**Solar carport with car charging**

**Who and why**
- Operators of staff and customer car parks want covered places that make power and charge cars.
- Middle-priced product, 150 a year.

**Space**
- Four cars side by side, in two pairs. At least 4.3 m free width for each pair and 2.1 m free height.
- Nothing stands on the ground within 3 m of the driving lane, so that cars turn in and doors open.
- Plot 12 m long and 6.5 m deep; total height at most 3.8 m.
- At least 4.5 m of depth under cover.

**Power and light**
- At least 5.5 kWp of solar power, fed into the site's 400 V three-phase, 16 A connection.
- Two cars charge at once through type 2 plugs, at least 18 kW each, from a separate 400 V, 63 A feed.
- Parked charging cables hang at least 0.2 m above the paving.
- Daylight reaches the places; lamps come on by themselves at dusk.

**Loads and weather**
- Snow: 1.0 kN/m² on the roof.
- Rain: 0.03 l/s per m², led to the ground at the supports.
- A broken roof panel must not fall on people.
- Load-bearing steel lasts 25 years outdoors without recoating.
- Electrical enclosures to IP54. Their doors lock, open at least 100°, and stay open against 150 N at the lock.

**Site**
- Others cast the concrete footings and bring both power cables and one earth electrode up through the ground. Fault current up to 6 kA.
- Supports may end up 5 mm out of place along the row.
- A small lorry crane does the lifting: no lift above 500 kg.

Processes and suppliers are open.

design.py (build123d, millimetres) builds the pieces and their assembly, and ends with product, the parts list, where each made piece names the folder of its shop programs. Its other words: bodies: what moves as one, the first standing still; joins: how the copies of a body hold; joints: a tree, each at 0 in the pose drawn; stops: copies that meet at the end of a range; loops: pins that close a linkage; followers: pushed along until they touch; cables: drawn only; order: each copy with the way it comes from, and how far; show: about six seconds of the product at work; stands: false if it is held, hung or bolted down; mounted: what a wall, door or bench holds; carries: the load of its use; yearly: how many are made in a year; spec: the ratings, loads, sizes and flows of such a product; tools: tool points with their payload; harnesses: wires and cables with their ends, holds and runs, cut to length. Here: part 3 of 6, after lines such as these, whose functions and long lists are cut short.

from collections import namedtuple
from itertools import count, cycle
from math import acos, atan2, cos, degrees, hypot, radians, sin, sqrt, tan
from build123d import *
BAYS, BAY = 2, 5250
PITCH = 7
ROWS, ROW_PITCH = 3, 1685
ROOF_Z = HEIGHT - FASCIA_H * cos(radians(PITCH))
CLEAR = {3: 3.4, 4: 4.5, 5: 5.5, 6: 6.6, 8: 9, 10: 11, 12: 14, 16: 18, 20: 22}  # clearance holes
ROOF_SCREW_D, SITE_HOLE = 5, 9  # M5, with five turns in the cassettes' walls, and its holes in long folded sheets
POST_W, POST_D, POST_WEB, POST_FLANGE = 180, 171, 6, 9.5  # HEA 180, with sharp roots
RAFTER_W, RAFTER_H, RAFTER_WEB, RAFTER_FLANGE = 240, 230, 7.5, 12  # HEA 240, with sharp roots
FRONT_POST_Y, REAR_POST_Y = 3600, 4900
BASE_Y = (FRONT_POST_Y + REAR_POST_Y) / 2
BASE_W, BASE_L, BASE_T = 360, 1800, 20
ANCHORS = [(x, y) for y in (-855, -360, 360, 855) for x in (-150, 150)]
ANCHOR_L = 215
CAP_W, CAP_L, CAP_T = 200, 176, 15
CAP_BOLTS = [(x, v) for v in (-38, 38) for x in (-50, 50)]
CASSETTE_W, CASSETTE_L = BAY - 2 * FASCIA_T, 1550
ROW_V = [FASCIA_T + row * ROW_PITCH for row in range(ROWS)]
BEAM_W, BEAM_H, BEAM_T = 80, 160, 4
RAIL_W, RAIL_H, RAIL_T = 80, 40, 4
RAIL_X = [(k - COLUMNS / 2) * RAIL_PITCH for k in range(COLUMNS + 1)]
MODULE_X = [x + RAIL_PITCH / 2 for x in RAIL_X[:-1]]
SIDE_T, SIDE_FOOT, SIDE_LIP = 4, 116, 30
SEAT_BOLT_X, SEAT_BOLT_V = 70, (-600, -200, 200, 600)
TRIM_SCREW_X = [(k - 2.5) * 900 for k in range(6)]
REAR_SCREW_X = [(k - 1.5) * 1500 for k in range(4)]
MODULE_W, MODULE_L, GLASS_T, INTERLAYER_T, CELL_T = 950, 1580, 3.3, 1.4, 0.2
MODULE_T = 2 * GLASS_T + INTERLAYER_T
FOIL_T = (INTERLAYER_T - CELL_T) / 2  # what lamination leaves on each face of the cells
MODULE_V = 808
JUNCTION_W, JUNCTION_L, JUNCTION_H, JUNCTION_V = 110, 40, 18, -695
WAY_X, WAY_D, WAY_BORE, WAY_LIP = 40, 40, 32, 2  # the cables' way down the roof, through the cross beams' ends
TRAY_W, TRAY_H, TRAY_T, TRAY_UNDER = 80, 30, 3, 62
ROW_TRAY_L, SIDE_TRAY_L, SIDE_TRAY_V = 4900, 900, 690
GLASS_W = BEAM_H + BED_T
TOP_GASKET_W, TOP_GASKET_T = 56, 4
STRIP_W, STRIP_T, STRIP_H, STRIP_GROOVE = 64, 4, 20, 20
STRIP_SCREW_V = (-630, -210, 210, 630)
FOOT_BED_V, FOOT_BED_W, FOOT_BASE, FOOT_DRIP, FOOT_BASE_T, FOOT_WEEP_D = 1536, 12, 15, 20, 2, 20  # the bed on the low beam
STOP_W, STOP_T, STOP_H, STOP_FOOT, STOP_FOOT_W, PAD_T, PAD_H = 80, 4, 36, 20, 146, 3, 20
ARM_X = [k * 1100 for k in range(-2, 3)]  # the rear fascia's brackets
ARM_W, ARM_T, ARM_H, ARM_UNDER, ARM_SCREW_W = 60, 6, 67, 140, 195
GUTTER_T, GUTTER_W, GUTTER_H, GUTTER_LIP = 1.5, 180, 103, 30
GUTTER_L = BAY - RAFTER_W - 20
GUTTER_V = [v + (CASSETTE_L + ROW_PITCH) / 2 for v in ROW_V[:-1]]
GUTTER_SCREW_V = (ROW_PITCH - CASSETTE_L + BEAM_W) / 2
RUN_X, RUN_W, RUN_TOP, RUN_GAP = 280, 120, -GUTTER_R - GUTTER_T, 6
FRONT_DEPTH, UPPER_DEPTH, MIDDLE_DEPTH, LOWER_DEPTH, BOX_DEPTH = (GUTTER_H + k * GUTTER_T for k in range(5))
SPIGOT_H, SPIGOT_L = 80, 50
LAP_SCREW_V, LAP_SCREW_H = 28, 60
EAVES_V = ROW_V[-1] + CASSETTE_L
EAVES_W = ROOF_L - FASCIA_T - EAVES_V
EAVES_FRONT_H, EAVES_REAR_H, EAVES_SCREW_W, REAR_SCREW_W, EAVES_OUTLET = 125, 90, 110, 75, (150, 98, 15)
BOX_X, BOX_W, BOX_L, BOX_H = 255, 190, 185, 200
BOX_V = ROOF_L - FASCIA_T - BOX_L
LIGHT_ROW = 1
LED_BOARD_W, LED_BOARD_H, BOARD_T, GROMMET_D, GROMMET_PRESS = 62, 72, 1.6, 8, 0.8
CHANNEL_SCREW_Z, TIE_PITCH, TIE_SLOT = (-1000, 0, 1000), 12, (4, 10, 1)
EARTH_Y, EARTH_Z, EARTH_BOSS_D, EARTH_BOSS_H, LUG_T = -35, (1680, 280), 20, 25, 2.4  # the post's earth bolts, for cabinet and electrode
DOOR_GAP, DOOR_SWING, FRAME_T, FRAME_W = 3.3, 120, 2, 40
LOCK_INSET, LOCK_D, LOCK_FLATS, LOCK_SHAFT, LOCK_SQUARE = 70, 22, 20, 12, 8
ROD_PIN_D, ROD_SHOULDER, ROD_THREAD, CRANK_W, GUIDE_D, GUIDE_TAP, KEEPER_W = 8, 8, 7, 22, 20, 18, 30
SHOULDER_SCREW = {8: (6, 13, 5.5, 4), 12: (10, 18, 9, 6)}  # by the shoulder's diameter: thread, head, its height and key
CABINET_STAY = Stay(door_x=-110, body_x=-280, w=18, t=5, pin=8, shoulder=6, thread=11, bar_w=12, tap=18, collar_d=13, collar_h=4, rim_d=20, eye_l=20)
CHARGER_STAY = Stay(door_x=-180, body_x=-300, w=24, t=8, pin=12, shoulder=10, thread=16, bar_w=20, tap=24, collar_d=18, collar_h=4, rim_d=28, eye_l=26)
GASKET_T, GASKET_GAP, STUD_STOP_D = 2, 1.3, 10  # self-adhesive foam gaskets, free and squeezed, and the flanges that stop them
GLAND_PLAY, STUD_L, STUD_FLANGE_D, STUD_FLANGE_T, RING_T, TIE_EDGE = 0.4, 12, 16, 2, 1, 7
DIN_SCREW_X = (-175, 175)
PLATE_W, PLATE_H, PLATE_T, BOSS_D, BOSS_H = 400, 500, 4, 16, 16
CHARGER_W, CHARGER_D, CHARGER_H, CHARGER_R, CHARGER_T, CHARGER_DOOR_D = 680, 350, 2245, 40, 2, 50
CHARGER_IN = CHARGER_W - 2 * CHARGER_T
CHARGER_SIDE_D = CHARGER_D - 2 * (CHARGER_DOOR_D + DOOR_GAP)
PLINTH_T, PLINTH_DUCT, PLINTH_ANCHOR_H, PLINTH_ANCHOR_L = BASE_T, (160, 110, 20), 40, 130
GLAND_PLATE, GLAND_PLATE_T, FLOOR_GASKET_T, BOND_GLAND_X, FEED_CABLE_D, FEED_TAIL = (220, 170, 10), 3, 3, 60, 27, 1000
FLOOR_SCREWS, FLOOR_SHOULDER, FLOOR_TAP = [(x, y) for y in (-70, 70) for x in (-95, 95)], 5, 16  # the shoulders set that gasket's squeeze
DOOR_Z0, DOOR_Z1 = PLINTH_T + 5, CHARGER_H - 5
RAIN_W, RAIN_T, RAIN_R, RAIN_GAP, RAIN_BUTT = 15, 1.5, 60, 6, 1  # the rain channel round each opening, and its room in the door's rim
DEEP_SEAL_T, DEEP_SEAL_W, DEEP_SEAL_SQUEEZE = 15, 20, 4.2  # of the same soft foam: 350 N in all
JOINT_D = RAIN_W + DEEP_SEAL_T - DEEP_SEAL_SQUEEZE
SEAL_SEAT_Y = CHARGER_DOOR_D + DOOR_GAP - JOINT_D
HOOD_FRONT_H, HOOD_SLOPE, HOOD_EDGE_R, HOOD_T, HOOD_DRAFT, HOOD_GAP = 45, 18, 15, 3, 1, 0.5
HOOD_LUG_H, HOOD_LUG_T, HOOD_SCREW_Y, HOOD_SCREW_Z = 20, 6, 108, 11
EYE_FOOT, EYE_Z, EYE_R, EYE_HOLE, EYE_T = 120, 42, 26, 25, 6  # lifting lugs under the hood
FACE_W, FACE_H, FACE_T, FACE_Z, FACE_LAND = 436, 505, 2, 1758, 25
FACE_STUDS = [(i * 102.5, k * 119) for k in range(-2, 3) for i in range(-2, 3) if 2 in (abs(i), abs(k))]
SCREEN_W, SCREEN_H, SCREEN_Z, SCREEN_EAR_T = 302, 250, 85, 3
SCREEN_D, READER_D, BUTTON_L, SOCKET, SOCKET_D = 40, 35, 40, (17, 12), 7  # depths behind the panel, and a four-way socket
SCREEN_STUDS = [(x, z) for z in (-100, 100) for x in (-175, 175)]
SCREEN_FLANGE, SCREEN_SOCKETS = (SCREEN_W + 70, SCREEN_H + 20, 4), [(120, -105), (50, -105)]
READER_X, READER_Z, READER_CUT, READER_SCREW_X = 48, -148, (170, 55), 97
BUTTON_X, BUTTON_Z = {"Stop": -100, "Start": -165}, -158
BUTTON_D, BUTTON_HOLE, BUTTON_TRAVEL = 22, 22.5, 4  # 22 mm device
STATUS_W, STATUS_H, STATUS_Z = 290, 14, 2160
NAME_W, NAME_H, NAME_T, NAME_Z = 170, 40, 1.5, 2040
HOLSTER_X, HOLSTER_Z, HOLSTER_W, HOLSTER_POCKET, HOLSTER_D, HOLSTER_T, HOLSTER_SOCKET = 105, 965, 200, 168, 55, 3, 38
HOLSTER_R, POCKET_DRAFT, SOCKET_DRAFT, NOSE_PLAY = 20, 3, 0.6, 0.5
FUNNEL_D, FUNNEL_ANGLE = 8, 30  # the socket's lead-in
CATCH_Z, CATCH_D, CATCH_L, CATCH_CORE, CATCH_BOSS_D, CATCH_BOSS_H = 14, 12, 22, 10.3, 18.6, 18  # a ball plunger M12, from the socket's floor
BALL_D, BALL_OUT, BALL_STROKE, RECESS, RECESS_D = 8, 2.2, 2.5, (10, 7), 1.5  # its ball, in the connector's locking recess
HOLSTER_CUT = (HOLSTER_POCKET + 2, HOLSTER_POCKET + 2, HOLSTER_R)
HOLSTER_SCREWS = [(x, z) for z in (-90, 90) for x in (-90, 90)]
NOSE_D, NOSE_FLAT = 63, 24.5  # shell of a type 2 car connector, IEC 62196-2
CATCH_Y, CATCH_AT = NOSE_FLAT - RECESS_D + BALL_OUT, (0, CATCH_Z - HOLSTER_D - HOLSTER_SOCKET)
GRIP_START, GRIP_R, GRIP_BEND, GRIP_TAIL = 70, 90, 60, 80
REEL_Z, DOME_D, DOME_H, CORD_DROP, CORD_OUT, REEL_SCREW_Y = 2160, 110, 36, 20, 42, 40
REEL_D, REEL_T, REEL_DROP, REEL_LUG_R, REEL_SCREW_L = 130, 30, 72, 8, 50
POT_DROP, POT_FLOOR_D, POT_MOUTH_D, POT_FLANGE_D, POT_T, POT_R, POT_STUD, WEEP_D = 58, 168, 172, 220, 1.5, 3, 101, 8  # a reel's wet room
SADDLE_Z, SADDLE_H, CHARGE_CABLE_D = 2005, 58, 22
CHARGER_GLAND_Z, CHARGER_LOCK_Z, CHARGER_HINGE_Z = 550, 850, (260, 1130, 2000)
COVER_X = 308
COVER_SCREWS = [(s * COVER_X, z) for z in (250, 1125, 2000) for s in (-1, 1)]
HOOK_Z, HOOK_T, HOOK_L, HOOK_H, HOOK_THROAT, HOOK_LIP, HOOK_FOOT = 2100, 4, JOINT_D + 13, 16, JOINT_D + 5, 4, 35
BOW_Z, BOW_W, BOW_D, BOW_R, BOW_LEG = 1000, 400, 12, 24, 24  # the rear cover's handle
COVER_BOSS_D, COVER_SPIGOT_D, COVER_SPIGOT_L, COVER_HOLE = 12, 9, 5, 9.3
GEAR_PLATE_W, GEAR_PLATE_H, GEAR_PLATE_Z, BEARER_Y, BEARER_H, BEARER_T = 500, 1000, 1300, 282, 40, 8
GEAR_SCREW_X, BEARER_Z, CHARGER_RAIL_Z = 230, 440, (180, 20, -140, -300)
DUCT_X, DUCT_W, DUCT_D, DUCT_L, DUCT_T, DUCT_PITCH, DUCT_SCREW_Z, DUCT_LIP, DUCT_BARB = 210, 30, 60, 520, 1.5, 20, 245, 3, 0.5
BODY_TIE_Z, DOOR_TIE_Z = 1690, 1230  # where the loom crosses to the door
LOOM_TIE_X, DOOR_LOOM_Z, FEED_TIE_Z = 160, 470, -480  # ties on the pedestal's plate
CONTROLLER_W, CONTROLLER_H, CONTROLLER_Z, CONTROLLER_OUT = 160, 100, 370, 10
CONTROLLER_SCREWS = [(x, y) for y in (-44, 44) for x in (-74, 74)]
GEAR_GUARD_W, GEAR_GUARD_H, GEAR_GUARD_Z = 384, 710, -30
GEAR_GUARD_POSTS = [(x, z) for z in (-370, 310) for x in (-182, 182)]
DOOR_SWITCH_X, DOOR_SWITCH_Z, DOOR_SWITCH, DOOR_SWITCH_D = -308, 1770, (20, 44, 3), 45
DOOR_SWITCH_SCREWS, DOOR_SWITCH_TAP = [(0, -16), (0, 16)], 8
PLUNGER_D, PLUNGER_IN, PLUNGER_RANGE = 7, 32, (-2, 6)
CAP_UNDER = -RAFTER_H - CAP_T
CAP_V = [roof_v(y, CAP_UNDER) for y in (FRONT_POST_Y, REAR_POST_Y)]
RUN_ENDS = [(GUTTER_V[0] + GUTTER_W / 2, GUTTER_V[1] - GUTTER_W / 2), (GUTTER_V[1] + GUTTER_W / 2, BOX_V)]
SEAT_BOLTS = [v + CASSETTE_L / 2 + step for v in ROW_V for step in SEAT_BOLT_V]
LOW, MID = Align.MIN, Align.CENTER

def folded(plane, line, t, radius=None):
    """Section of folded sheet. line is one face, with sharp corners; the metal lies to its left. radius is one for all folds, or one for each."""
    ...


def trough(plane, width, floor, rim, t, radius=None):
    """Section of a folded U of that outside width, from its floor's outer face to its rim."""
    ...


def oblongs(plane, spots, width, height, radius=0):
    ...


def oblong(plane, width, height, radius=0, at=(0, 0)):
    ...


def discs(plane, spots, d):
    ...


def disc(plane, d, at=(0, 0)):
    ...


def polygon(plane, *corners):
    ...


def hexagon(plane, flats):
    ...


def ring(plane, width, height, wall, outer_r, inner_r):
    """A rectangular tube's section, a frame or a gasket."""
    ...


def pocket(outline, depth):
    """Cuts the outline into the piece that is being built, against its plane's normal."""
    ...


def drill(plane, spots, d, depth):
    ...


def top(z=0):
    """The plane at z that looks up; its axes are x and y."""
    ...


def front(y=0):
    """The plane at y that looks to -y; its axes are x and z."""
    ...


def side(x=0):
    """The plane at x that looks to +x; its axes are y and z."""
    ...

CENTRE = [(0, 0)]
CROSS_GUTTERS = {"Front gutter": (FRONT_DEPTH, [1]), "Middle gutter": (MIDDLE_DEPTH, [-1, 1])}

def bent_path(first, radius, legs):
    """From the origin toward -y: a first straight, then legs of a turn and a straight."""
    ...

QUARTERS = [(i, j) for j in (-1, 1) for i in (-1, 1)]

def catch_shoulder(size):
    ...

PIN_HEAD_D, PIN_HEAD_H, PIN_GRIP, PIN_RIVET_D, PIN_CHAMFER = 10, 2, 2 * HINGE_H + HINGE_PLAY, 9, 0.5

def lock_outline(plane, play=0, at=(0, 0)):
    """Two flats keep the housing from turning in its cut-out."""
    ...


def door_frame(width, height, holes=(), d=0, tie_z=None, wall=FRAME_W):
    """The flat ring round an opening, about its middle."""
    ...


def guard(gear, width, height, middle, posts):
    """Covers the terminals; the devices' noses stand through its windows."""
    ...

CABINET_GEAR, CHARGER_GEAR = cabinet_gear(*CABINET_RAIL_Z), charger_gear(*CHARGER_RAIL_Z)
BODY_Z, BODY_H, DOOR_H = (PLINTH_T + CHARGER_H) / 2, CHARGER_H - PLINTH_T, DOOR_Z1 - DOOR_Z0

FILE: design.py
def make_charger_frame():
    slot = HOOK_H + 2 * HOOK_LIP
    with BuildPart() as frame:
        add(door_frame(CHARGER_IN, BODY_H, [(x, z - BODY_Z) for x, z in COVER_SCREWS], CLEAR[5], BODY_TIE_Z - BODY_Z))
        drill(front(), [(DOOR_SWITCH_X, DOOR_SWITCH_Z - BODY_Z)], PLUNGER_D + 1, FRAME_T)
        drill(front(), [(DOOR_SWITCH_X + x, DOOR_SWITCH_Z + z - BODY_Z) for x, z in DOOR_SWITCH_SCREWS], CLEAR[3], FRAME_T)
        pocket(oblongs(front(), [(s * COVER_X, HOOK_Z + slot / 2 - BODY_Z) for s in (-1, 1)], 2 * HOOK_T, slot, 1), FRAME_T)
    return frame.part


RAIN_RING = (CHARGER_IN - 2 * RAIN_GAP, DOOR_H - 2 * (CHARGER_T + RAIN_GAP))


def make_rain_channel():
    """A channel bent round an opening, open outward, with its ends butted below. It lies under the door's joint and leads rain down the sides.
    y = 0 lies on the frame; the other leg reaches into the door's rim, and bears on the seal."""
    width, height = RAIN_RING
    with BuildPart() as channel:
        extrude(ring(front(), width, height, RAIN_W, RAIN_R + RAIN_W, RAIN_R), RAIN_W)
        pocket(ring(front(RAIN_T - RAIN_W), width, height, RAIN_W - RAIN_T, RAIN_R + RAIN_W, RAIN_R + RAIN_T), RAIN_W - 2 * RAIN_T)
        pocket(oblong(front(-RAIN_W), RAIN_BUTT, 3 * RAIN_W, at=(0, -height / 2)), RAIN_W)  # welded shut, and drawn open
    return channel.part


def make_charger_top():
    with BuildPart() as plate:
        extrude(oblong(top(), CHARGER_IN, CHARGER_SIDE_D - 2 * FRAME_T), -CHARGER_T)
        drill(top(), CENTRE, 16 + GLAND_PLAY, CHARGER_T)  # gland hole M16 for the breather
    return plate.part


def make_hood_lug():
    with BuildPart() as bar:
        extrude(oblong(side(), CHARGER_SIDE_D - 10, HOOD_LUG_H, at=(0, HOOD_LUG_H / 2)), -HOOD_LUG_T)
        drill(side(), [(s * HOOD_SCREW_Y, HOOD_SCREW_Z) for s in (-1, 1)], 5, HOOD_LUG_T)  # M5
    return bar.part


def make_lifting_lug():
    """Takes a shackle while the hood is off."""
    with BuildPart() as lug:
        with BuildSketch(side()) as outline:
            Trapezoid(EYE_FOOT, EYE_Z + EYE_R, 60, align=(MID, LOW))
            fillet(outline.vertices().group_by(Axis.Y)[-1], EYE_R)
        extrude(amount=-EYE_T)
        drill(side(), [(0, EYE_Z)], EYE_HOLE, EYE_T)
    return lug.part


def hood_form(inset, skirt=0):
    """The hood's outside, or what lies so far inside it. The skirt under its rim is trimmed off after forming."""
    out = skirt * tan(radians(HOOD_DRAFT)) - inset
    slope = Plane(Location((0, -CHARGER_D / 2, HOOD_FRONT_H), (HOOD_SLOPE, 0, 0))).offset(-inset)
    with BuildPart() as form:
        extrude(oblong(top(HOOD_GAP - skirt), CHARGER_W + 2 * out, CHARGER_D + 2 * out, CHARGER_R + out), CHARGER_D / 2 + skirt, taper=HOOD_DRAFT)
        split(bisect_by=slope, keep=Keep.BOTTOM)
        fillet(form.faces().filter_by(slope)[0].edges(), HOOD_EDGE_R - inset)
    return form.part


def make_charger_hood():
    with BuildPart() as hood:
        add(hood_form(0))
        add(hood_form(HOOD_T), mode=Mode.SUBTRACT)
        drill(side(CHARGER_W / 2), [(s * HOOD_SCREW_Y, HOOD_SCREW_Z) for s in (-1, 1)], CLEAR[5], CHARGER_W)
    return hood.part


def make_charger_cover():
    """The rounded skin of the back."""
    with BuildPart() as skin:
        extrude(trough(top(DOOR_Z0), CHARGER_W, 0, CHARGER_DOOR_D, CHARGER_T, CHARGER_R - CHARGER_T), DOOR_H)
    return skin.part


def make_charger_door():
    holsters = [(s * HOLSTER_X, HOLSTER_Z) for s in (-1, 1)]
    with BuildPart() as skin:
        add(make_charger_cover())
        pocket(oblong(front(), FACE_W - 2 * FACE_LAND, FACE_H - 2 * FACE_LAND, 5, (0, FACE_Z)), CHARGER_T)
        pocket(oblong(front(), STATUS_W + 0.5, STATUS_H + 0.5, 3, (0, STATUS_Z)), CHARGER_T)
        pocket(oblongs(front(), holsters, *HOLSTER_CUT), CHARGER_T)
        drill(front(), [(x + dx, z + dz) for x, z in holsters for dx, dz in HOLSTER_SCREWS], CLEAR[5], CHARGER_T)
        drill(front(), [(x, FACE_Z + z) for x, z in FACE_STUDS], CLEAR[6], CHARGER_T)
        pocket(lock_outline(front(), GLAND_PLAY, (LOCK_INSET - CHARGER_W / 2, CHARGER_LOCK_Z)), CHARGER_T)
    return skin.part


def make_door_cap():
    """Closes the door and the cover above and below, and roofs their seal."""
    depth = CHARGER_DOOR_D - CHARGER_T
    with BuildPart() as plate:
        extrude(oblong(top(), CHARGER_IN, depth, at=(0, CHARGER_T + depth / 2)), CHARGER_T)
        fillet(plate.edges().filter_by(Axis.Z).group_by(Axis.Y)[0], CHARGER_R - CHARGER_T)
    return plate.part


def make_charger_door_frame():
    """The seal's seat, sunk in the door until it rests on the skin's round corners. Its opening is as wide as the body's."""
    inside, depth = CHARGER_R - CHARGER_T, CHARGER_R - SEAL_SEAT_Y + FRAME_T
    less = round(inside - sqrt(inside ** 2 - depth ** 2), 1)
    return door_frame(CHARGER_IN - 2 * less, DOOR_H - 2 * CHARGER_T, [(x, z - BODY_Z) for x, z in COVER_SCREWS], COVER_HOLE, DOOR_TIE_Z - BODY_Z, FRAME_W - less)


def make_cover_boss():
    """z = 0 lies on the cover's frame. The screw draws it against the body, which sets the seal's squeeze."""
    with BuildPart() as boss:
        extrude(disc(top(), COVER_BOSS_D), JOINT_D)
        extrude(disc(top(), COVER_SPIGOT_D), -COVER_SPIGOT_L)
        chamfer(boss.edges().group_by(Axis.Z)[0], PIN_CHAMFER)
        drill(top(JOINT_D), CENTRE, 5, BOSS_H)  # M5
    return boss.part


def make_cover_hook():
    """The cover hangs on two of these, in slots of the body's frame, while its screws are out. z = 0 lies on the slot's edge."""
    with BuildPart() as hook:
        extrude(polygon(side(), (0, -HOOK_FOOT), (HOOK_LIP, -HOOK_FOOT), (JOINT_D - HOOK_LIP, 0), (HOOK_THROAT, 0), (HOOK_THROAT, -HOOK_LIP), (HOOK_L - HOOK_LIP, -HOOK_LIP),
                        (HOOK_L, 0), (HOOK_L, HOOK_H - HOOK_LIP), (HOOK_L - HOOK_LIP, HOOK_H), (0, HOOK_H)), HOOK_T / 2, both=True)
    return hook.part


BOW_LEGS = [(90, BOW_W - 2 * BOW_R), (90, BOW_LEG)]


def make_cover_handle():
    with BuildPart() as bow:
        sweep(disc(front(), BOW_D), bent_path(BOW_LEG, BOW_R, BOW_LEGS))
    return bow.part


def make_charger_seal():
    """A strip from the roll, laid round so that the rain channel's leg bears on its middle."""
    out = (DEEP_SEAL_W - RAIN_W) / 2
    with BuildPart() as seal:
        extrude(ring(front(), *[size + 2 * out for size in RAIN_RING], DEEP_SEAL_W, RAIN_R + RAIN_W + out, RAIN_R - out), -DEEP_SEAL_T)
    return seal.part


def make_plate_bearer():
    with BuildPart() as bar:
        extrude(oblong(front(), CHARGER_IN, BEARER_H), -BEARER_T)
        drill(front(), [(s * GEAR_SCREW_X, 0) for s in (-1, 1)], 6, BEARER_T)  # M6
    return bar.part


GEAR_SCREWS = [(s * GEAR_SCREW_X, k * BEARER_Z) for k in (-1, 1) for s in (-1, 1)]
DUCT_SCREWS = [(s * DUCT_X, k * DUCT_SCREW_Z) for k in (-1, 1) for s in (-1, 1)]


def make_charger_plate():
    with BuildPart() as plate:
        extrude(oblong(front(), GEAR_PLATE_W, GEAR_PLATE_H, 5), -PLATE_T)
        drill(front(), GEAR_SCREWS, CLEAR[6], PLATE_T)
        drill(front(), [(x, z) for z in CHARGER_RAIL_Z for x in DIN_SCREW_X] + DUCT_SCREWS + GEAR_GUARD_POSTS, 4, PLATE_T)  # M4
        drill(front(), [(x, CONTROLLER_Z + z) for x, z in CONTROLLER_SCREWS], 3, PLATE_T)  # M3
        pocket(oblongs(front(), [(s * TIE_PITCH, FEED_TIE_Z) for s in (-1, 1)], *TIE_SLOT), PLATE_T)  # bridges for cable ties
        for z in (CONTROLLER_Z, DOOR_LOOM_Z):
            pocket(oblongs(Plane.ZX.offset(PLATE_T), [(z + j * TIE_PITCH / 2, i * LOOM_TIE_X) for i, j in QUARTERS], *TIE_SLOT), PLATE_T)
    return plate.part


def make_charger_guard():
    return guard(CHARGER_GEAR, GEAR_GUARD_W, GEAR_GUARD_H, GEAR_GUARD_Z, GEAR_GUARD_POSTS)

def make_wiring_duct():
    """Its floor lies on y = 0; wires leave between the fingers of its walls."""
    slots = DUCT_L // DUCT_PITCH // 2
    with BuildPart() as duct:
        extrude(trough(top(), DUCT_W, 0, -DUCT_D, DUCT_T, 0.5), DUCT_L / 2, both=True)
        pocket(oblongs(side(DUCT_W / 2), [(-DUCT_D, k * DUCT_PITCH) for k in range(1 - slots, slots)], 2 * (DUCT_D - 10), 9), DUCT_W)
        pocket(oblongs(top(DUCT_L / 2), [(s * DUCT_W / 2, DUCT_LIP + 1 - DUCT_D) for s in (-1, 1)], 2 * DUCT_BARB + 0.2, 2.2), DUCT_L)
        drill(front(-DUCT_T), [(0, s * DUCT_SCREW_Z) for s in (-1, 1)], CLEAR[4], DUCT_T)
    return duct.part


def make_duct_cover():
    """y = 0 lies on the fingers' tips; its barbs catch in their grooves."""
    x = DUCT_W / 2
    half = [(x + DUCT_T, -DUCT_T), (x + DUCT_T, DUCT_LIP + 2), (x + 0.3, DUCT_LIP + 2), (x - DUCT_BARB, DUCT_LIP), (x, DUCT_LIP), (x, 0)]
    with BuildPart() as cover:
        extrude(polygon(top(), *half, *[(-u, v) for u, v in half[::-1]]), DUCT_L / 2, both=True)
    return cover.part


def make_charge_controller():
    with BuildPart() as board:
        extrude(oblong(top(), CONTROLLER_W, CONTROLLER_H, 3), BOARD_T)
        drill(top(BOARD_T), CONTROLLER_SCREWS, 3.2, BOARD_T)
    return board.part


def make_name_plate():
    """y = 0 lies on the door."""
    with BuildPart() as plate:
        extrude(oblong(front(), NAME_W, NAME_H, 2), NAME_T)
    return plate.part


def make_control_panel():
    """y = 0 lies on the door."""
    face = front(-FACE_T)
    with BuildPart() as panel:
        extrude(oblong(front(), FACE_W, FACE_H, 4), FACE_T)
        pocket(oblong(face, SCREEN_W + 0.5, SCREEN_H + 0.5, 2, (0, SCREEN_Z)), FACE_T)
        pocket(oblong(face, *READER_CUT, 2, (READER_X, READER_Z)), FACE_T)
        drill(face, [(READER_X + s * READER_SCREW_X, READER_Z) for s in (-1, 1)], CLEAR[4], FACE_T)
        drill(face, [(x, BUTTON_Z) for x in BUTTON_X.values()], BUTTON_HOLE, FACE_T)
    return panel.part


def flat_gasket(size, window, screws, d, t=GASKET_T):
    """size and window: width, height and corner radius."""
    with BuildPart() as gasket:
        extrude(oblong(front(), *size), t)
        pocket(oblong(front(-t), *window), t)
        drill(front(-t), screws, CLEAR[d], t)
    return gasket.part


def make_floor_gasket():
    return flat_gasket(GLAND_PLATE, PLINTH_DUCT, FLOOR_SCREWS, 8, FLOOR_GASKET_T)


def make_panel_gasket():
    return flat_gasket((FACE_W, FACE_H, 4), (FACE_W - 2 * FACE_LAND, FACE_H - 2 * FACE_LAND, 5), FACE_STUDS, STUD_STOP_D)


def make_display_gasket():
    return flat_gasket(SCREEN_FLANGE, (SCREEN_W + 1, SCREEN_H + 1, 2), SCREEN_STUDS, STUD_STOP_D)


def make_reader_gasket():
    return flat_gasket((2 * READER_SCREW_X + 18, READER_CUT[1] + 15, 5), (*READER_CUT, 2), [(s * READER_SCREW_X, 0) for s in (-1, 1)], 4)


def make_reel_gasket():
    with BuildPart() as gasket:
        extrude(disc(top(), POT_FLANGE_D), GASKET_T)
        Hole(POT_MOUTH_D / 2)
        drill(top(GASKET_T), [(0, -POT_STUD)], CLEAR[STUD_STOP_D], GASKET_T)
    return gasket.part


def make_holster_gasket():
    return flat_gasket((HOLSTER_W, HOLSTER_W, 10), HOLSTER_CUT, HOLSTER_SCREWS, 5)


def make_display():
    with BuildPart() as unit:
        extrude(oblong(front(), SCREEN_W, SCREEN_H, 2), GASKET_GAP + FACE_T + 1)
        extrude(oblong(front(), *SCREEN_FLANGE), -SCREEN_EAR_T)
        extrude(oblong(front(), SCREEN_W + 10, SCREEN_H + 10, 4), -SCREEN_D)
        pocket(oblongs(front(SCREEN_D - SOCKET_D), SCREEN_SOCKETS, *SOCKET), SOCKET_D)
        drill(front(), SCREEN_STUDS, CLEAR[6], SCREEN_EAR_T)
    return unit.part


READER_TAP = 9


def make_card_reader():
    """Key pad on the left, card slot and antenna on the right."""
    with BuildPart() as unit:
        extrude(oblong(front(), 95, 95, 5, (-60, 0)), 14)
        extrude(oblong(front(), 130, 72, 5, (42, 0)), 12)
        extrude(oblongs(front(-14), [(-60 + i * 24, (k - 1.5) * 20) for i in (-1, 0, 1) for k in range(4)], 18, 14), 1.5)
        pocket(oblong(front(-12), 60, 3, at=(48, -22)), 8)
        extrude(oblong(front(), READER_CUT[0] - 1, READER_CUT[1] - 1, 2), -READER_D)
        pocket(oblong(front(READER_D - SOCKET_D), *SOCKET), SOCKET_D)
        drill(front(-READER_TAP), [(s * READER_SCREW_X, 0) for s in (-1, 1)], 4, READER_TAP)  # M4
    return unit.part


def make_stop_switch():
    """22 mm device; z = 0 is the panel's face."""
    with BuildPart() as body:
        extrude(disc(top(), 38), 6, taper=10)
        extrude(disc(top(), BUTTON_D), -BUTTON_L)
        drill(top(6), CENTRE, 12.1, 16 + BUTTON_TRAVEL)
    return body.part


def make_stop_button():
    with BuildPart() as button:
        extrude(disc(top(6 + BUTTON_TRAVEL), 24), 5)
        fillet(button.edges().group_by(Axis.Z)[-1], 3)
        extrude(disc(top(-10), 12), 16 + BUTTON_TRAVEL)
    return button.part


def make_start_switch():
    return make_stop_switch()


def make_start_button():
    return make_stop_button()


def make_door_switch():
    """z = 0 lies behind the frame, y is up."""
    with BuildPart() as case:
        extrude(oblong(top(), *DOOR_SWITCH), -DOOR_SWITCH_D)
        drill(top(), CENTRE, PLUNGER_D + 0.1, PLUNGER_IN - PLUNGER_RANGE[0])
        drill(top(), DOOR_SWITCH_SCREWS, 3, DOOR_SWITCH_TAP)  # M3
    return case.part


def make_door_plunger():
    """As the shut door holds it in."""
    with BuildPart() as plunger:
        extrude(disc(top(-PLUNGER_IN), PLUNGER_D), PLUNGER_IN + FRAME_T + JOINT_D)
        fillet(plunger.edges().group_by(Axis.Z)[-1], 2)
    return plunger.part


def make_status_light():
    """y = 0 lies inside the door."""
    with BuildPart() as bar:
        extrude(oblong(front(), STATUS_W, STATUS_H, 3), CHARGER_T + 4)
        extrude(oblong(front(), STATUS_W + 20, STATUS_H + 20, 3), -10)
    return bar.part


def flatted(plane, d, flat):
    """The round with a flat on top of the type 2 faces."""
    with BuildSketch(plane) as outline:
        Circle(d / 2)
        with Locations((0, flat)):
            Rectangle(d, d, align=(MID, LOW), mode=Mode.SUBTRACT)
    return outline.sketch


INWARD = Plane((0, 0, 0), (-1, 0, 0), (0, 0, -1))


def socket_funnel(start, wall):
    """The lead-in, or what lies so far round it, from that depth on."""
    out = NOSE_PLAY + wall + FUNNEL_D * tan(radians(FUNNEL_ANGLE))
    with BuildPart() as cone:
        extrude(flatted(INWARD.offset(start), NOSE_D + 2 * out, NOSE_FLAT + out), FUNNEL_D + 1, taper=FUNNEL_ANGLE)
    return cone.part


def holster_hollow():
    """The pocket, and behind it a funnel and a blind socket for the connector's shell, which drains outward."""
    inner = HOLSTER_POCKET - 2 * HOLSTER_T
    with BuildPart() as hollow:
        extrude(oblong(INWARD.offset(-HOLSTER_T), inner, inner, HOLSTER_R - HOLSTER_T), HOLSTER_D + HOLSTER_T, taper=POCKET_DRAFT)
        fillet(hollow.edges().group_by(Axis.Z)[0], HOLSTER_T)
        extrude(flatted(INWARD.offset(HOLSTER_D), NOSE_D + 2 * NOSE_PLAY, NOSE_FLAT + NOSE_PLAY), HOLSTER_SOCKET, taper=SOCKET_DRAFT)
        add(socket_funnel(HOLSTER_D, 0))
    return hollow.part


def holster_moulding():
    """z = 0 lies on the door's gasket, y is up."""
    wall = NOSE_PLAY + HOLSTER_T
    with BuildPart() as holster:
        extrude(oblong(INWARD, HOLSTER_POCKET, HOLSTER_POCKET, HOLSTER_R), HOLSTER_D + HOLSTER_T, taper=POCKET_DRAFT)
        fillet(holster.edges().group_by(Axis.Z)[0], 2 * HOLSTER_T)
        extrude(flatted(INWARD.offset(HOLSTER_D + HOLSTER_T), NOSE_D + 2 * wall, NOSE_FLAT + wall), HOLSTER_SOCKET, taper=SOCKET_DRAFT)
        add(socket_funnel(HOLSTER_D + HOLSTER_T, HOLSTER_T * tan(radians(FUNNEL_ANGLE))))
        fillet(holster.faces().filter_by(Axis.Z).sort_by(Axis.Z)[1].inner_wires()[0].edges(), HOLSTER_T / 2)
        extrude(oblong(top(), HOLSTER_W, HOLSTER_W, 10), HOLSTER_T)
        fillet(holster.faces().filter_by(Axis.Z).sort_by(Axis.Z)[-2].inner_wires()[0].edges(), HOLSTER_T / 3)
        extrude(disc(Plane.ZX.offset(CATCH_Y), CATCH_BOSS_D, CATCH_AT[::-1]), CATCH_BOSS_H, taper=SOCKET_DRAFT)
        add(holster_hollow(), mode=Mode.SUBTRACT)
        extrude(disc(front(NOSE_FLAT), CATCH_CORE, CATCH_AT), -CATCH_L, mode=Mode.SUBTRACT)
        drill(top(HOLSTER_T), HOLSTER_SCREWS, CLEAR[5], HOLSTER_T)
    return holster.part


def make_holster():
    with BuildPart() as holster:
        add(holster_moulding())
        drill(front(NOSE_FLAT), [CATCH_AT], CATCH_D, CATCH_L)  # M12
    return holster.part


def along_grip(angle, further=0):
    """A place on the connector's handle, with z along it."""
    return Pos(0, -GRIP_R, GRIP_START) * Rot(angle, 0, 0) * Pos(0, GRIP_R, further)


def make_connector():
    """Type 2 female, IEC 62196-2: the rim is z = 0, the flat is toward +y."""
    well = 35.5
    power, pilots = [(0, 0), (-16, 0), (16, 0), (-8, -13.9), (8, -13.9)], [(-8, 11.2), (8, 11.2)]
    grip = [(0, 0, 70), (GRIP_BEND / 3, 0, 64), (2 * GRIP_BEND / 3, 0, 52), (GRIP_BEND, 0, 45), (GRIP_BEND, GRIP_TAIL / 2, 43), (GRIP_BEND, GRIP_TAIL, 34)]
    with BuildPart() as plug:
        extrude(flatted(top(), NOSE_D, NOSE_FLAT), HOLSTER_SOCKET + 4)
        extrude(disc(top(GRIP_START), grip[0][2]), HOLSTER_SOCKET + 4 - GRIP_START)
        loft([disc(Plane(along_grip(angle, further)), d) for angle, further, d in grip])
        pocket(flatted(top(well), 51.8, 18.9), well)
        pocket(oblong(front(NOSE_FLAT - RECESS_D), *RECESS, at=(0, CATCH_Z)), RECESS_D)  # locking recess
        for spots, tube, pin in ((power, 13.8, 6), (pilots, 9.3, 3)):
            extrude(discs(top(8), spots, tube), well - 8)
            drill(top(well), spots, pin + 0.1, well)
    return plug.part


def make_holster_catch():
    """z = 0 is the face that the ball stands out of."""
    with BuildPart() as case:
        extrude(disc(top(), CATCH_D), -CATCH_L)
        drill(top(), CENTRE, BALL_D + 0.1, BALL_D)
        pocket(hexagon(top(4 - CATCH_L), 6), 4)
    return case.part


def make_catch_ball():
    with BuildPart() as ball:
        with Locations((0, 0, BALL_OUT - BALL_D / 2)):
            Sphere(BALL_D / 2)
    return ball.part


DOME_R, DOME_TAP = 14, 20
EYELET_D, EYELET_L, EYELET_RIM_D, EYELET_RIM_T, EYELET_BORE, EYELET_R = 14, 12, 30, 4, 6, 10


def make_cord_outlet():
    """The boss that the reel's cord leaves by. z = 0 lies on the wall, y is up."""
    with BuildPart() as dome:
        extrude(disc(top(), DOME_D), DOME_H)
        fillet(dome.edges().group_by(Axis.Z)[-1], DOME_R)
        drill(top(DOME_H), [(0, -CORD_DROP)], EYELET_D, DOME_H)
        drill(top(DOME_TAP), [(s * REEL_SCREW_Y, 0) for s in (-1, 1)], 5, DOME_TAP)  # M5
    return dome.part


def make_cord_eyelet():
    """A polished trumpet, which the cord may leave in any direction. Even at a friction of 0.3, 28 N of the reel's 45 reach the 22 N that hang on it."""
    with BuildPart() as eyelet:
        extrude(disc(top(EYELET_RIM_T), EYELET_RIM_D), -EYELET_RIM_T - EYELET_L)
        fillet(eyelet.edges().group_by(Axis.Z)[-1], 1.5)
        Hole(EYELET_BORE / 2)
        fillet(eyelet.edges().group_by(Axis.Z)[-1].sort_by(SortBy.RADIUS)[0], EYELET_R)
        revolve(oblong(front(), EYELET_D, EYELET_L, at=(EYELET_D, -EYELET_L / 2)), Axis.Z, mode=Mode.SUBTRACT)
    return eyelet.part


def make_cord_reel():
    """z = 0 lies inside the wall, y is up; its drum hangs under the cord's way out."""
    with BuildPart() as reel:
        extrude(oblong(top(), 2 * (REEL_SCREW_Y + REEL_LUG_R), REEL_DROP, REEL_LUG_R, (0, REEL_LUG_R - REEL_DROP / 2)), REEL_T)
        extrude(disc(top(), REEL_D, (0, -REEL_DROP)), REEL_T)
        drill(top(REEL_T), [(s * REEL_SCREW_Y, 0) for s in (-1, 1)], CLEAR[5], REEL_T)
    return reel.part


POT_DEPTH = REEL_T - GASKET_GAP
POT_INSIDE = [(0, 0), (POT_FLOOR_D / 2, 0), (POT_MOUTH_D / 2, POT_DEPTH), (POT_FLANGE_D / 2, POT_DEPTH)]


def make_reel_pot():
    """Shuts a reel and its wet cord off from the switchgear, and falls toward the weep hole in the wall. z = 0 lies on the reel's back, y is up."""
    with BuildPart() as pot:
        revolve(folded(front(), POT_INSIDE[::-1], POT_T, POT_R), Axis.Z)
        drill(top(), [(s * REEL_SCREW_Y, POT_DROP) for s in (-1, 1)], CLEAR[5], POT_T)
        drill(top(POT_DEPTH), [(0, -POT_STUD)], CLEAR[6], POT_T)
    return pot.part


def make_cable_saddle():
    """Grips the charging cable, which runs along y, and hangs on the cord."""
    with BuildPart() as saddle:
        extrude(disc(front(), 44), 20, both=True)
        revolve(polygon(front(), (0, 8), (19, 8), (19, 24), (6, SADDLE_H), (0, SADDLE_H)), Axis.Z)
        drill(front(-20), CENTRE, CHARGE_CABLE_D, 40)
    return saddle.part


# ---------------------------------------------------------------- standard parts
FLATS = {5: 8, 6: 10, 8: 13, 12: 18, 16: 24, 20: 30}
BOLT_HEAD = {8: 5.3, 16: 10}
NUT_H, EARTH_NUT_H = {5: 4.7, 6: 5.2, 8: 8, 16: 16}, 6
NUT_FLANGE = {8: (17.9, 1.2), 16: (34.5, 2.4)}  # DIN 6923
WASHER_BORE, WASHER_D, WASHER_T = 8.4, 16, 1.6
BUTTON_HEAD = {5: (9.5, 2.75, 3), 6: (10.5, 3.3, 4)}
PAN_HEAD = {3: (5.6, 2.4), 4: (8, 3.1), 4.8: (9.1, 4)}
GLAZING_SCREW_L, TRIM_SCREW_L, SEAL_WASHER_D, SEAL_WASHER_T = 35, 16, 15, 2
GLAND = {16: (19, 25, 8, 7.3), 25: (30, 34, 10, 11), 32: (38, 42, 11, CHARGE_CABLE_D), 40: (50, 50, 15, FEED_CABLE_D)}  # flats, height, thread, bore


def hex_body(flats, height):
    corner, land = flats * 0.6, flats * 0.08
    with BuildPart() as body:
        extrude(hexagon(top(), flats), height)
        revolve(polygon(front(), (0, 0), (flats * 0.49, 0), (corner, land), (corner, height - land), (flats * 0.49, height), (0, height)), Axis.Z, mode=Mode.INTERSECT)
    return body.part


def hex_bolt(d, length):
    with BuildPart() as bolt:
        add(hex_body(FLATS[d], BOLT_HEAD[d]))
        extrude(disc(top(), d), -length)
    return bolt.part


def hex_nut(d):
    with BuildPart() as nut:
        add(hex_body(FLATS[d], NUT_H[d]))
        if d in NUT_FLANGE:
            extrude(disc(top(), NUT_FLANGE[d][0]), NUT_FLANGE[d][1])
        Hole(d / 2)
    return nut.part


def lock_nut(d, flats, height=5):
    with BuildPart() as nut:
        extrude(hexagon(top(), flats), height)
        Hole(d / 2)
    return nut.part


def washer():
    with BuildPart() as part:
        extrude(disc(top(), WASHER_D), WASHER_T)
        Hole(WASHER_BORE / 2)
    return part.part


def wedge_anchor(d, plate, height):
    """As it is sold and driven in, with its nut and washer on; z = 0 is the washer's underside. What lies in the footing isn't drawn"""
    with BuildPart() as anchor:
        add(Pos(0, 0, d / 6) * hex_body(FLATS[d], 0.8 * d))
        extrude(disc(top(), 2 * d), d / 6)
        extrude(disc(top(-plate), d), height)
    return anchor.part


def make_weld_stud():
    """Its flange is the stop that sets the gasket's squeeze."""
    with BuildPart() as rod:
        extrude(disc(top(), 6), -STUD_L)
        extrude(disc(top(-STUD_L), STUD_STOP_D), GASKET_GAP)
    return rod.part


def make_earth_nut():
    with BuildPart() as nut:
        add(hex_body(FLATS[6], EARTH_NUT_H))
        extrude(disc(top(), 14.2), 1.1)
        Hole(6 / 2)
    return nut.part


def make_earth_stud():
    """z = 0 is the flange's bare face, which the ring terminal lies on."""
    with BuildPart() as rod:
        extrude(disc(top(), STUD_FLANGE_D), -STUD_FLANGE_T)
        extrude(disc(top(), 6), STUD_L)
    return rod.part


def button_screw(d, length):
    head, height, key = BUTTON_HEAD[d]
    with BuildPart() as screw:
        with BuildSketch(front()):
            with BuildLine():
                Polyline((0.62 * key, height), (0, height), (0, -length), (d / 2, -length), (d / 2, 0), (head / 2, 0), (head / 2, 0.5))
                RadiusArc((0.62 * key, height), (head / 2, 0.5), 0.4 * head)
            make_face()
        revolve(axis=Axis.Z)
        pocket(hexagon(top(height), key), 0.6 * height)
    return screw.part


def pan_screw(d, length, pointed=False):
    head, height = PAN_HEAD[d]
    with BuildPart() as screw:
        extrude(disc(top(), head), height)
        fillet(screw.edges().group_by(Axis.Z)[-1], height / 2)
        extrude(disc(top(), d), -length)
        if pointed:
            revolve(polygon(front(), (0.1 * d, -length), (d / 2, -length), (d / 2, 0.8 * d - length)), Axis.Z, mode=Mode.SUBTRACT)
        for size in ((d, d / 5), (d / 5, d)):
            pocket(oblong(top(height), *size), height / 2)
    return screw.part


def roof_screw(length):
    """z = 0 is the underside of its sealing washer."""
    with BuildPart() as screw:
        add(Pos(0, 0, SEAL_WASHER_T) * button_screw(ROOF_SCREW_D, length))
        extrude(disc(top(), SEAL_WASHER_D), SEAL_WASHER_T)
    return screw.part


def flange_screw():
    """ISO 7380-2 M5 x 12."""
    with BuildPart() as screw:
        add(button_screw(5, 12))
        extrude(disc(top(), 11.8), 1)
    return screw.part


SHOULDERED = {"Stay screw": (CABINET_STAY.pin, CABINET_STAY.shoulder, CABINET_STAY.thread),
              "Catch screw": (CABINET_STAY.pin, catch_shoulder(CABINET_STAY), CABINET_STAY.thread),
              "Charger stay screw": (CHARGER_STAY.pin, CHARGER_STAY.shoulder, CHARGER_STAY.thread),
              "Charger catch screw": (CHARGER_STAY.pin, catch_shoulder(CHARGER_STAY), CHARGER_STAY.thread),
              "Rod screw": (ROD_PIN_D, ROD_SHOULDER, ROD_THREAD),
              "Floor screw": (CABINET_STAY.pin, FLOOR_SHOULDER, CABINET_STAY.thread)}


def shoulder_screw(d, shoulder, thread):
    size, head, height, key = SHOULDER_SCREW[d]
    with BuildPart() as screw:
        extrude(disc(top(), head), height)
        extrude(disc(top(), d), -shoulder)
        extrude(disc(top(-shoulder), size), -thread)
        pocket(hexagon(top(height), key), 0.6 * height)
    return screw.part


def pillar(d, flats, length):
    """A hexagon spacer with a stud below z = 0 and a tapped hole above."""
    with BuildPart() as spacer:
        extrude(hexagon(top(), flats), length)
        extrude(disc(top(), d), -2 * d)
        drill(top(length), CENTRE, d, 2 * d)
    return spacer.part


def gland(d):
    flats, height, thread, bore = GLAND[d]
    with BuildPart() as part:
        extrude(disc(top(5.5), 1.12 * flats), height - 5.5)
        fillet(part.edges().group_by(Axis.Z)[-1], flats / 6)
        extrude(hexagon(top(), flats), 3.5)
        extrude(disc(top(-thread), d), thread + 5.5)
        Hole(bore / 2)
    return part.part


def make_breather():
    """Air passes a membrane under its cap, and four ports."""
    flats, _, thread, bore = GLAND[16]
    with BuildPart() as part:
        extrude(hexagon(top(), flats), 4)
        extrude(disc(top(4), flats - 1), 8)
        fillet(part.edges().group_by(Axis.Z)[-1], 2)
        extrude(disc(top(), 16), -thread)
        drill(top(9), CENTRE, bore, thread + 9)
        for size in ((flats, 4), (4, flats)):
            pocket(oblong(top(7), *size), 1)
    return part.part


# ---------------------------------------------------------------- places, joins and order
PLACES, JOINS, JOINTS, STOPS, LOOPS, FOLLOWERS = {}, [], [], [], [], []
BODIES = {"frame": []}
UP, DOWN, LEFT, RIGHT, FORE, AFT = (0, 0, 1), (0, 0, -1), (-1, 0, 0), (1, 0, 0), (0, -1, 0), (0, 1, 0)
TURN = {UP: Rot(0, 0, 0), DOWN: Rot(180, 0, 0), FORE: Rot(90, 0, 0), AFT: Rot(-90, 0, 0), RIGHT: Rot(90, 90, 0), LEFT: Rot(90, -90, 0)}
ROOF = Location((0, 0, ROOF_Z), (-PITCH, 0, 0))


def facing(way, x, y, z):
    """A place whose own z points that way."""
    return Pos(x, y, z) * TURN[way]


def hand(s):
    """Turns a piece about for the other side."""
    return Rot(0, 0, 90 - 90 * s)


def point(frame, *at):
    return [round(c, 3) for c in (frame * Pos(*at)).position]


def direction(frame, way):
    return [round(c, 6) for c in (frame * Pos(*way)).position - frame.position]


def all_of(*pieces):
    return [f"{piece}-{k + 1}" for piece in pieces for k in range(len(PLACES[piece]))]


def nearest(piece, frame, *at):
    """The copy of that piece next to a point."""
    spot = Vector(point(frame, *at))
    return min(zip(all_of(piece), PLACES[piece]), key=lambda copy: (copy[1].position - spot).length)[0]


def join(how, these, those):
    JOINS.extend([a, b, how] for a in these for b in those)


def join_pairs(how, these, those):
    JOINS.extend([a, b, how] for a, b in zip(these, those, strict=True))


class Group:
    """What is built as one: its axes, the body that it moves with, and its steps."""

    def __init__(self, name, frame=Location(), body="frame"):
        self.name, self.frame, self.body, self.steps = name, frame, body, []

    def place(self, piece, *spots, body=None):
        """Gives the piece a copy at each spot, and returns their names."""
        places = PLACES.setdefault(piece, [])
        names = [f"{piece}-{len(places) + k + 1}" for k in range(len(spots))]
        places += [self.frame * spot for spot in spots]
        BODIES.setdefault(body or self.body, []).extend(names)
        return names

    def step(self, names, way, travel, then=None):
        if then:
            self.steps.append({"put": names, "path": [direction(self.frame, [c * travel for c in way]), direction(self.frame, then)]})
        else:
            self.steps.append({"put": names, "from": direction(self.frame, way), "travel": travel})
        return names

    def put(self, piece, *spots, way=None, travel=60, then=None, body=None):
        """Places copies in one step. They come along their own z, unless a way is given; then is a further move, outward."""
        return self.step(self.place(piece, *spots, body=body), way or direction(spots[0], UP), travel, then)

    def fit(self, group, way, travel, then=None):
        self.steps.append({"group": group.name, "steps": group.steps})
        self.step(["@" + group.name], way, travel, then)

    def lead_in(self, group, *moves):
        """Fits a group by several moves, given from its place outward."""
        self.steps += [{"group": group.name, "steps": group.steps}, {"put": ["@" + group.name], "path": [direction(self.frame, move) for move in moves]}]

    def within(self, frame):
        """The same group, seen in other axes."""
        view = Group(self.name, self.frame * frame, self.body)
        view.steps = self.steps
        return view

    def nuts(self, d, spots, travel=40, then=None):
        return self.put(f"Flange nut M{d}", *spots, travel=travel, then=then)

    def bolts(self, d, grip, spots, then=None):
        """Bolts with their heads at the spots, and their nuts beyond the grip."""
        self.put(f"Bolt M{d}", *spots, then=then)
        self.nuts(d, [spot * facing(DOWN, 0, 0, -grip) for spot in spots], then=then)


EARTH_POINTS = [facing(RIGHT, POST_WEB / 2 + EARTH_BOSS_H, REAR_POST_Y + EARTH_Y, z) for z in EARTH_Z]


def erect_frame(site, k):
    here = site.within(Pos(k * BAY, 0, 0))
    support = Group(f"support {k + 1}", here.frame)
    base = support.put("Base plate", Pos(0, BASE_Y, 0))
    posts = support.put("Front post" if k else "Panel front post", Pos(0, FRONT_POST_Y, BASE_T))
    posts = posts + support.put("Rear post" if k else "Panel rear post", Pos(0, REAR_POST_Y, BASE_T))
    join("weld", posts, base)
    join_pairs("weld", support.put("Cap plate", *[ROOF * Pos(0, v, CAP_UNDER) for v in CAP_V]), posts)
    if k == 0:
        join("weld", support.put("Earth boss", *[spot * Pos(0, 0, -EARTH_BOSS_H) for spot in EARTH_POINTS], travel=120), posts[1:])
    here.fit(support, UP, 100)
    # The support is plumbed on shims, the footing drilled through the plate's holes, and the plate grouted; footing and grout aren't drawn
    here.put("Anchor M20", *[Pos(x, BASE_Y + y, BASE_T) for x, y in ANCHORS], travel=ANCHOR_L)
    here.put("Rafter", ROOF * Pos(0, 0, -RAFTER_H / 2), travel=200)
    for s in (-1, 1):
        here.bolts(16, CAP_T + RAFTER_FLANGE, [ROOF * facing(DOWN, x, cap + v, CAP_UNDER) for cap in CAP_V for x, v in CAP_BOLTS if x * s > 0], (s * RAFTER_W, 0, 0))


def laminate_module(name, frame):
    """The stack is laminated under vacuum at 145 C, outside the shop"""
    module, cells = Group(name, frame), Pos(0, 0, GLASS_T + FOIL_T)
    back = module.put("Back glass", Pos())
    foil = module.place("Interlayer", cells)
    module.step(foil + module.place("Cell matrix", cells), UP, 60)
    join("glue", foil, back + module.put("Front glass", Pos(0, 0, GLASS_T + INTERLAYER_T)))
    join("glue", module.put("Junction box", Pos(0, JUNCTION_V, 0), way=DOWN), back)
    return module


ROW_TRAY = Pos(0, BEAM_W + TRAY_W, TRAY_UNDER) * hand(-1)
SIDE_TRAY = Pos(SIDE_T + TRAY_W - CASSETTE_W / 2, SIDE_TRAY_V, TRAY_UNDER) * Rot(0, 0, 90)


def build_cassette(name, frame, row):
    cassette = Group(name, frame)
    head = cassette.put("Head beam" if row else "Front beam", Pos(0, BEAM_W / 2, BEAM_H / 2) * hand(-1))
    join("weld", cassette.put("Row tray", ROW_TRAY, way=AFT), head)
    rails = cassette.put("Glazing rail", *[Pos(x, CASSETTE_L / 2, BEAM_H - RAIL_H / 2) for x in RAIL_X])
    sides = cassette.put("Side beam", *[Pos(s * CASSETTE_W / 2, CASSETTE_L / 2, 0) * hand(-s) for s in (-1, 1)], way=DOWN, travel=200)
    join("weld", cassette.put("Side tray", SIDE_TRAY, way=RIGHT, travel=200), sides[:1])
    foot = cassette.put({LIGHT_ROW: "Light beam", ROWS - 1: "Eaves beam"}.get(row, "Cross beam"), Pos(0, CASSETTE_L - BEAM_W / 2, BEAM_H / 2), way=AFT)
    stops = cassette.put("Glass stop", *[Pos(x, CASSETTE_L, STOP_FOOT_W) for x in RAIL_X], way=AFT)
    join("weld", rails + sides, head + foot)
    join_pairs("weld", sides, [rails[0], rails[-1]])
    join("weld", stops, foot)
    if row == ROWS - 1:
        join("weld", cassette.put("Fascia bracket", *[Pos(x, CASSETTE_L, ARM_UNDER) for x in ARM_X], way=AFT), foot)
    for beam, v in [(head, 0)] * (row > 0) + [(foot, CASSETTE_L - BEAM_W)] * (row < ROWS - 1):
        for way, face in ((FORE, v), (AFT, v + BEAM_W)):
            join("snap", cassette.put("Beam grommet", facing(way, WAY_X - BAY / 2, face, BEAM_H / 2), travel=30), beam)
    pad_w = STOP_FOOT_W + STOP_H - PAD_H / 2
    join_pairs("glue", cassette.put("Stop pad", *[facing(AFT, x, MODULE_V + MODULE_L / 2, pad_w) for x in RAIL_X], way=UP), stops)
    join_pairs("glue", cassette.put("Rail gasket", *[Pos(x, MODULE_V, BEAM_H) for x in RAIL_X[1:-1]]), rails[1:-1])
    join_pairs("glue", cassette.put("Edge gasket", *[Pos(s * RAIL_X[-1], MODULE_V, BEAM_H) * hand(-s) for s in (-1, 1)]), [rails[0], rails[-1]])
    join("glue", cassette.put("Head gasket", Pos(0, MODULE_V - MODULE_L / 2, BEAM_H)), head)
    join("glue", cassette.put("Bed strip", Pos(0, FOOT_BED_V, BEAM_H)), foot)
    for k, x in enumerate(MODULE_X):
        cassette.fit(laminate_module(f"module {k + 1} of {name}", frame * Pos(x, MODULE_V, GLASS_W)), UP, 100)
    strips = [Pos(x, MODULE_V, GLASS_W + MODULE_T + TOP_GASKET_T) for x in RAIL_X]
    join_pairs("glue", cassette.put("Strip gasket", *strips), cassette.put("Cover strip", *strips))  # all glazing gaskets have an adhesive back
    cassette.put("Glazing screw", *[strip * Pos(0, v, STRIP_T) for strip in strips for v in STRIP_SCREW_V])
    return cassette


def weld_cross_gutter(name, frame, piece):
    gutter, (depth, open_sides) = Group(name, frame), CROSS_GUTTERS[piece]
    channel = gutter.put(piece, Pos())
    join("weld", gutter.put(f"{piece} end", *[Pos(s * (GUTTER_L + GUTTER_T) / 2, 0, -depth) for s in (-1, 1)], travel=120), channel)
    for wall in open_sides:
        stubs = [hand(wall) * Pos(s * (BAY / 2 - RUN_X), GUTTER_W / 2, -depth) for s in (-1, 1)]
        join("weld", gutter.put("Spigot" if wall > 0 else "Gutter inlet", *stubs, way=(0, wall, 0)), channel)
    return gutter


def weld_rear_gutter(name, frame):
    gutter = Group(name, frame)
    channel = gutter.put("Rear gutter", Pos(0, EAVES_V, 0))
    join("weld", gutter.put("Rear gutter end", *[Pos(s * (CASSETTE_W - GUTTER_T) / 2, EAVES_V + EAVES_W / 2, 0) for s in (-1, 1)], travel=150), channel)
    for s, end in ((-1, "left"), (1, "right")):
        box = Group(f"{end} drain box of {name}", frame * Pos(s * (BAY / 2 - BOX_X), BOX_V, 0))
        walls, floor = box.put("Drain box", Pos()), box.put("Drain box floor", Pos(0, 0, -BOX_H), way=DOWN)
        join("weld", walls, floor)
        face = box.put("Drain box front", Pos(0, GUTTER_T / 2, 0) * hand(-s), way=FORE)
        join("weld", walls + floor + box.put("Gutter inlet", Pos(s * (BOX_X - RUN_X), 0, -BOX_DEPTH) * hand(-1), way=FORE), face)
        join("weld", walls, channel)
        gutter.fit(box, DOWN, 60)
    return gutter


def roof_bay(roof, n):
    """The cassettes of one bay; x from its middle. Their bolts are tightened once gutters and fascia have brought them into line."""
    for row, v in enumerate(ROW_V):
        roof.fit(build_cassette(f"cassette {n * ROWS + row + 1}", roof.frame * Pos(0, v, 0), row), UP, 300)
    for s in (-1, 1):
        x = s * (BAY / 2 - SEAT_BOLT_X)
        roof.put("Nut bar", *[Pos(x, v + CASSETTE_L / 2, SIDE_T) for v in ROW_V], way=(-s, 0, 0), travel=RAFTER_W, then=(0, 0, -300))
        roof.put("Bolt M16", *[facing(DOWN, x, v, -RAFTER_FLANGE) for v in SEAT_BOLTS], then=(-s * RAFTER_W, 0, 0))

def drain_bay(roof, n):
    """From the front down the slope, each gutter pushed under the one before. The laps are bedded in sealant."""
    runs = [s * (BAY / 2 - RUN_X) for s in (-1, 1)]
    laps = []
    for v, (feeder, (depth, _)), piece, (start, end) in zip(GUTTER_V, CROSS_GUTTERS.items(), ("Upper side gutter", "Lower side gutter"), RUN_ENDS):
        roof.fit(weld_cross_gutter(f"{feeder.lower()} {n + 1}", roof.frame * Pos(0, v, 0), feeder), AFT, SPIGOT_L, (0, 0, -300))
        roof.put("Trim screw", *[facing(DOWN, x, v + s * GUTTER_SCREW_V, -GUTTER_T) for s in (-1, 1) for x in TRIM_SCREW_X])
        gutters = roof.put(piece, *[Pos(x, (start + end) / 2, 0) for x in runs], way=DOWN, travel=250)
        laps += [(gutter, x, start, end) for gutter, x in zip(gutters, runs)]
        for way in (LEFT, RIGHT):
            roof.put("Sheet screw", *[facing(way, x + way[0] * RUN_W / 2, start + LAP_SCREW_V, LAP_SCREW_H - depth) for x in runs], travel=30)
    roof.fit(weld_rear_gutter(f"rear gutter {n + 1}", roof.frame), AFT, 300)
    roof.put("Trim screw", *[facing(AFT, x, EAVES_V + GUTTER_T, EAVES_SCREW_W) for x in REAR_SCREW_X])
    for gutter, x, start, end in laps:
        join("glue", [gutter], [nearest("Spigot", roof.frame, x, start, 0), nearest("Gutter inlet", roof.frame, x, end, 0)])


BAY_X = [(n + 0.5) * BAY for n in range(BAYS)]
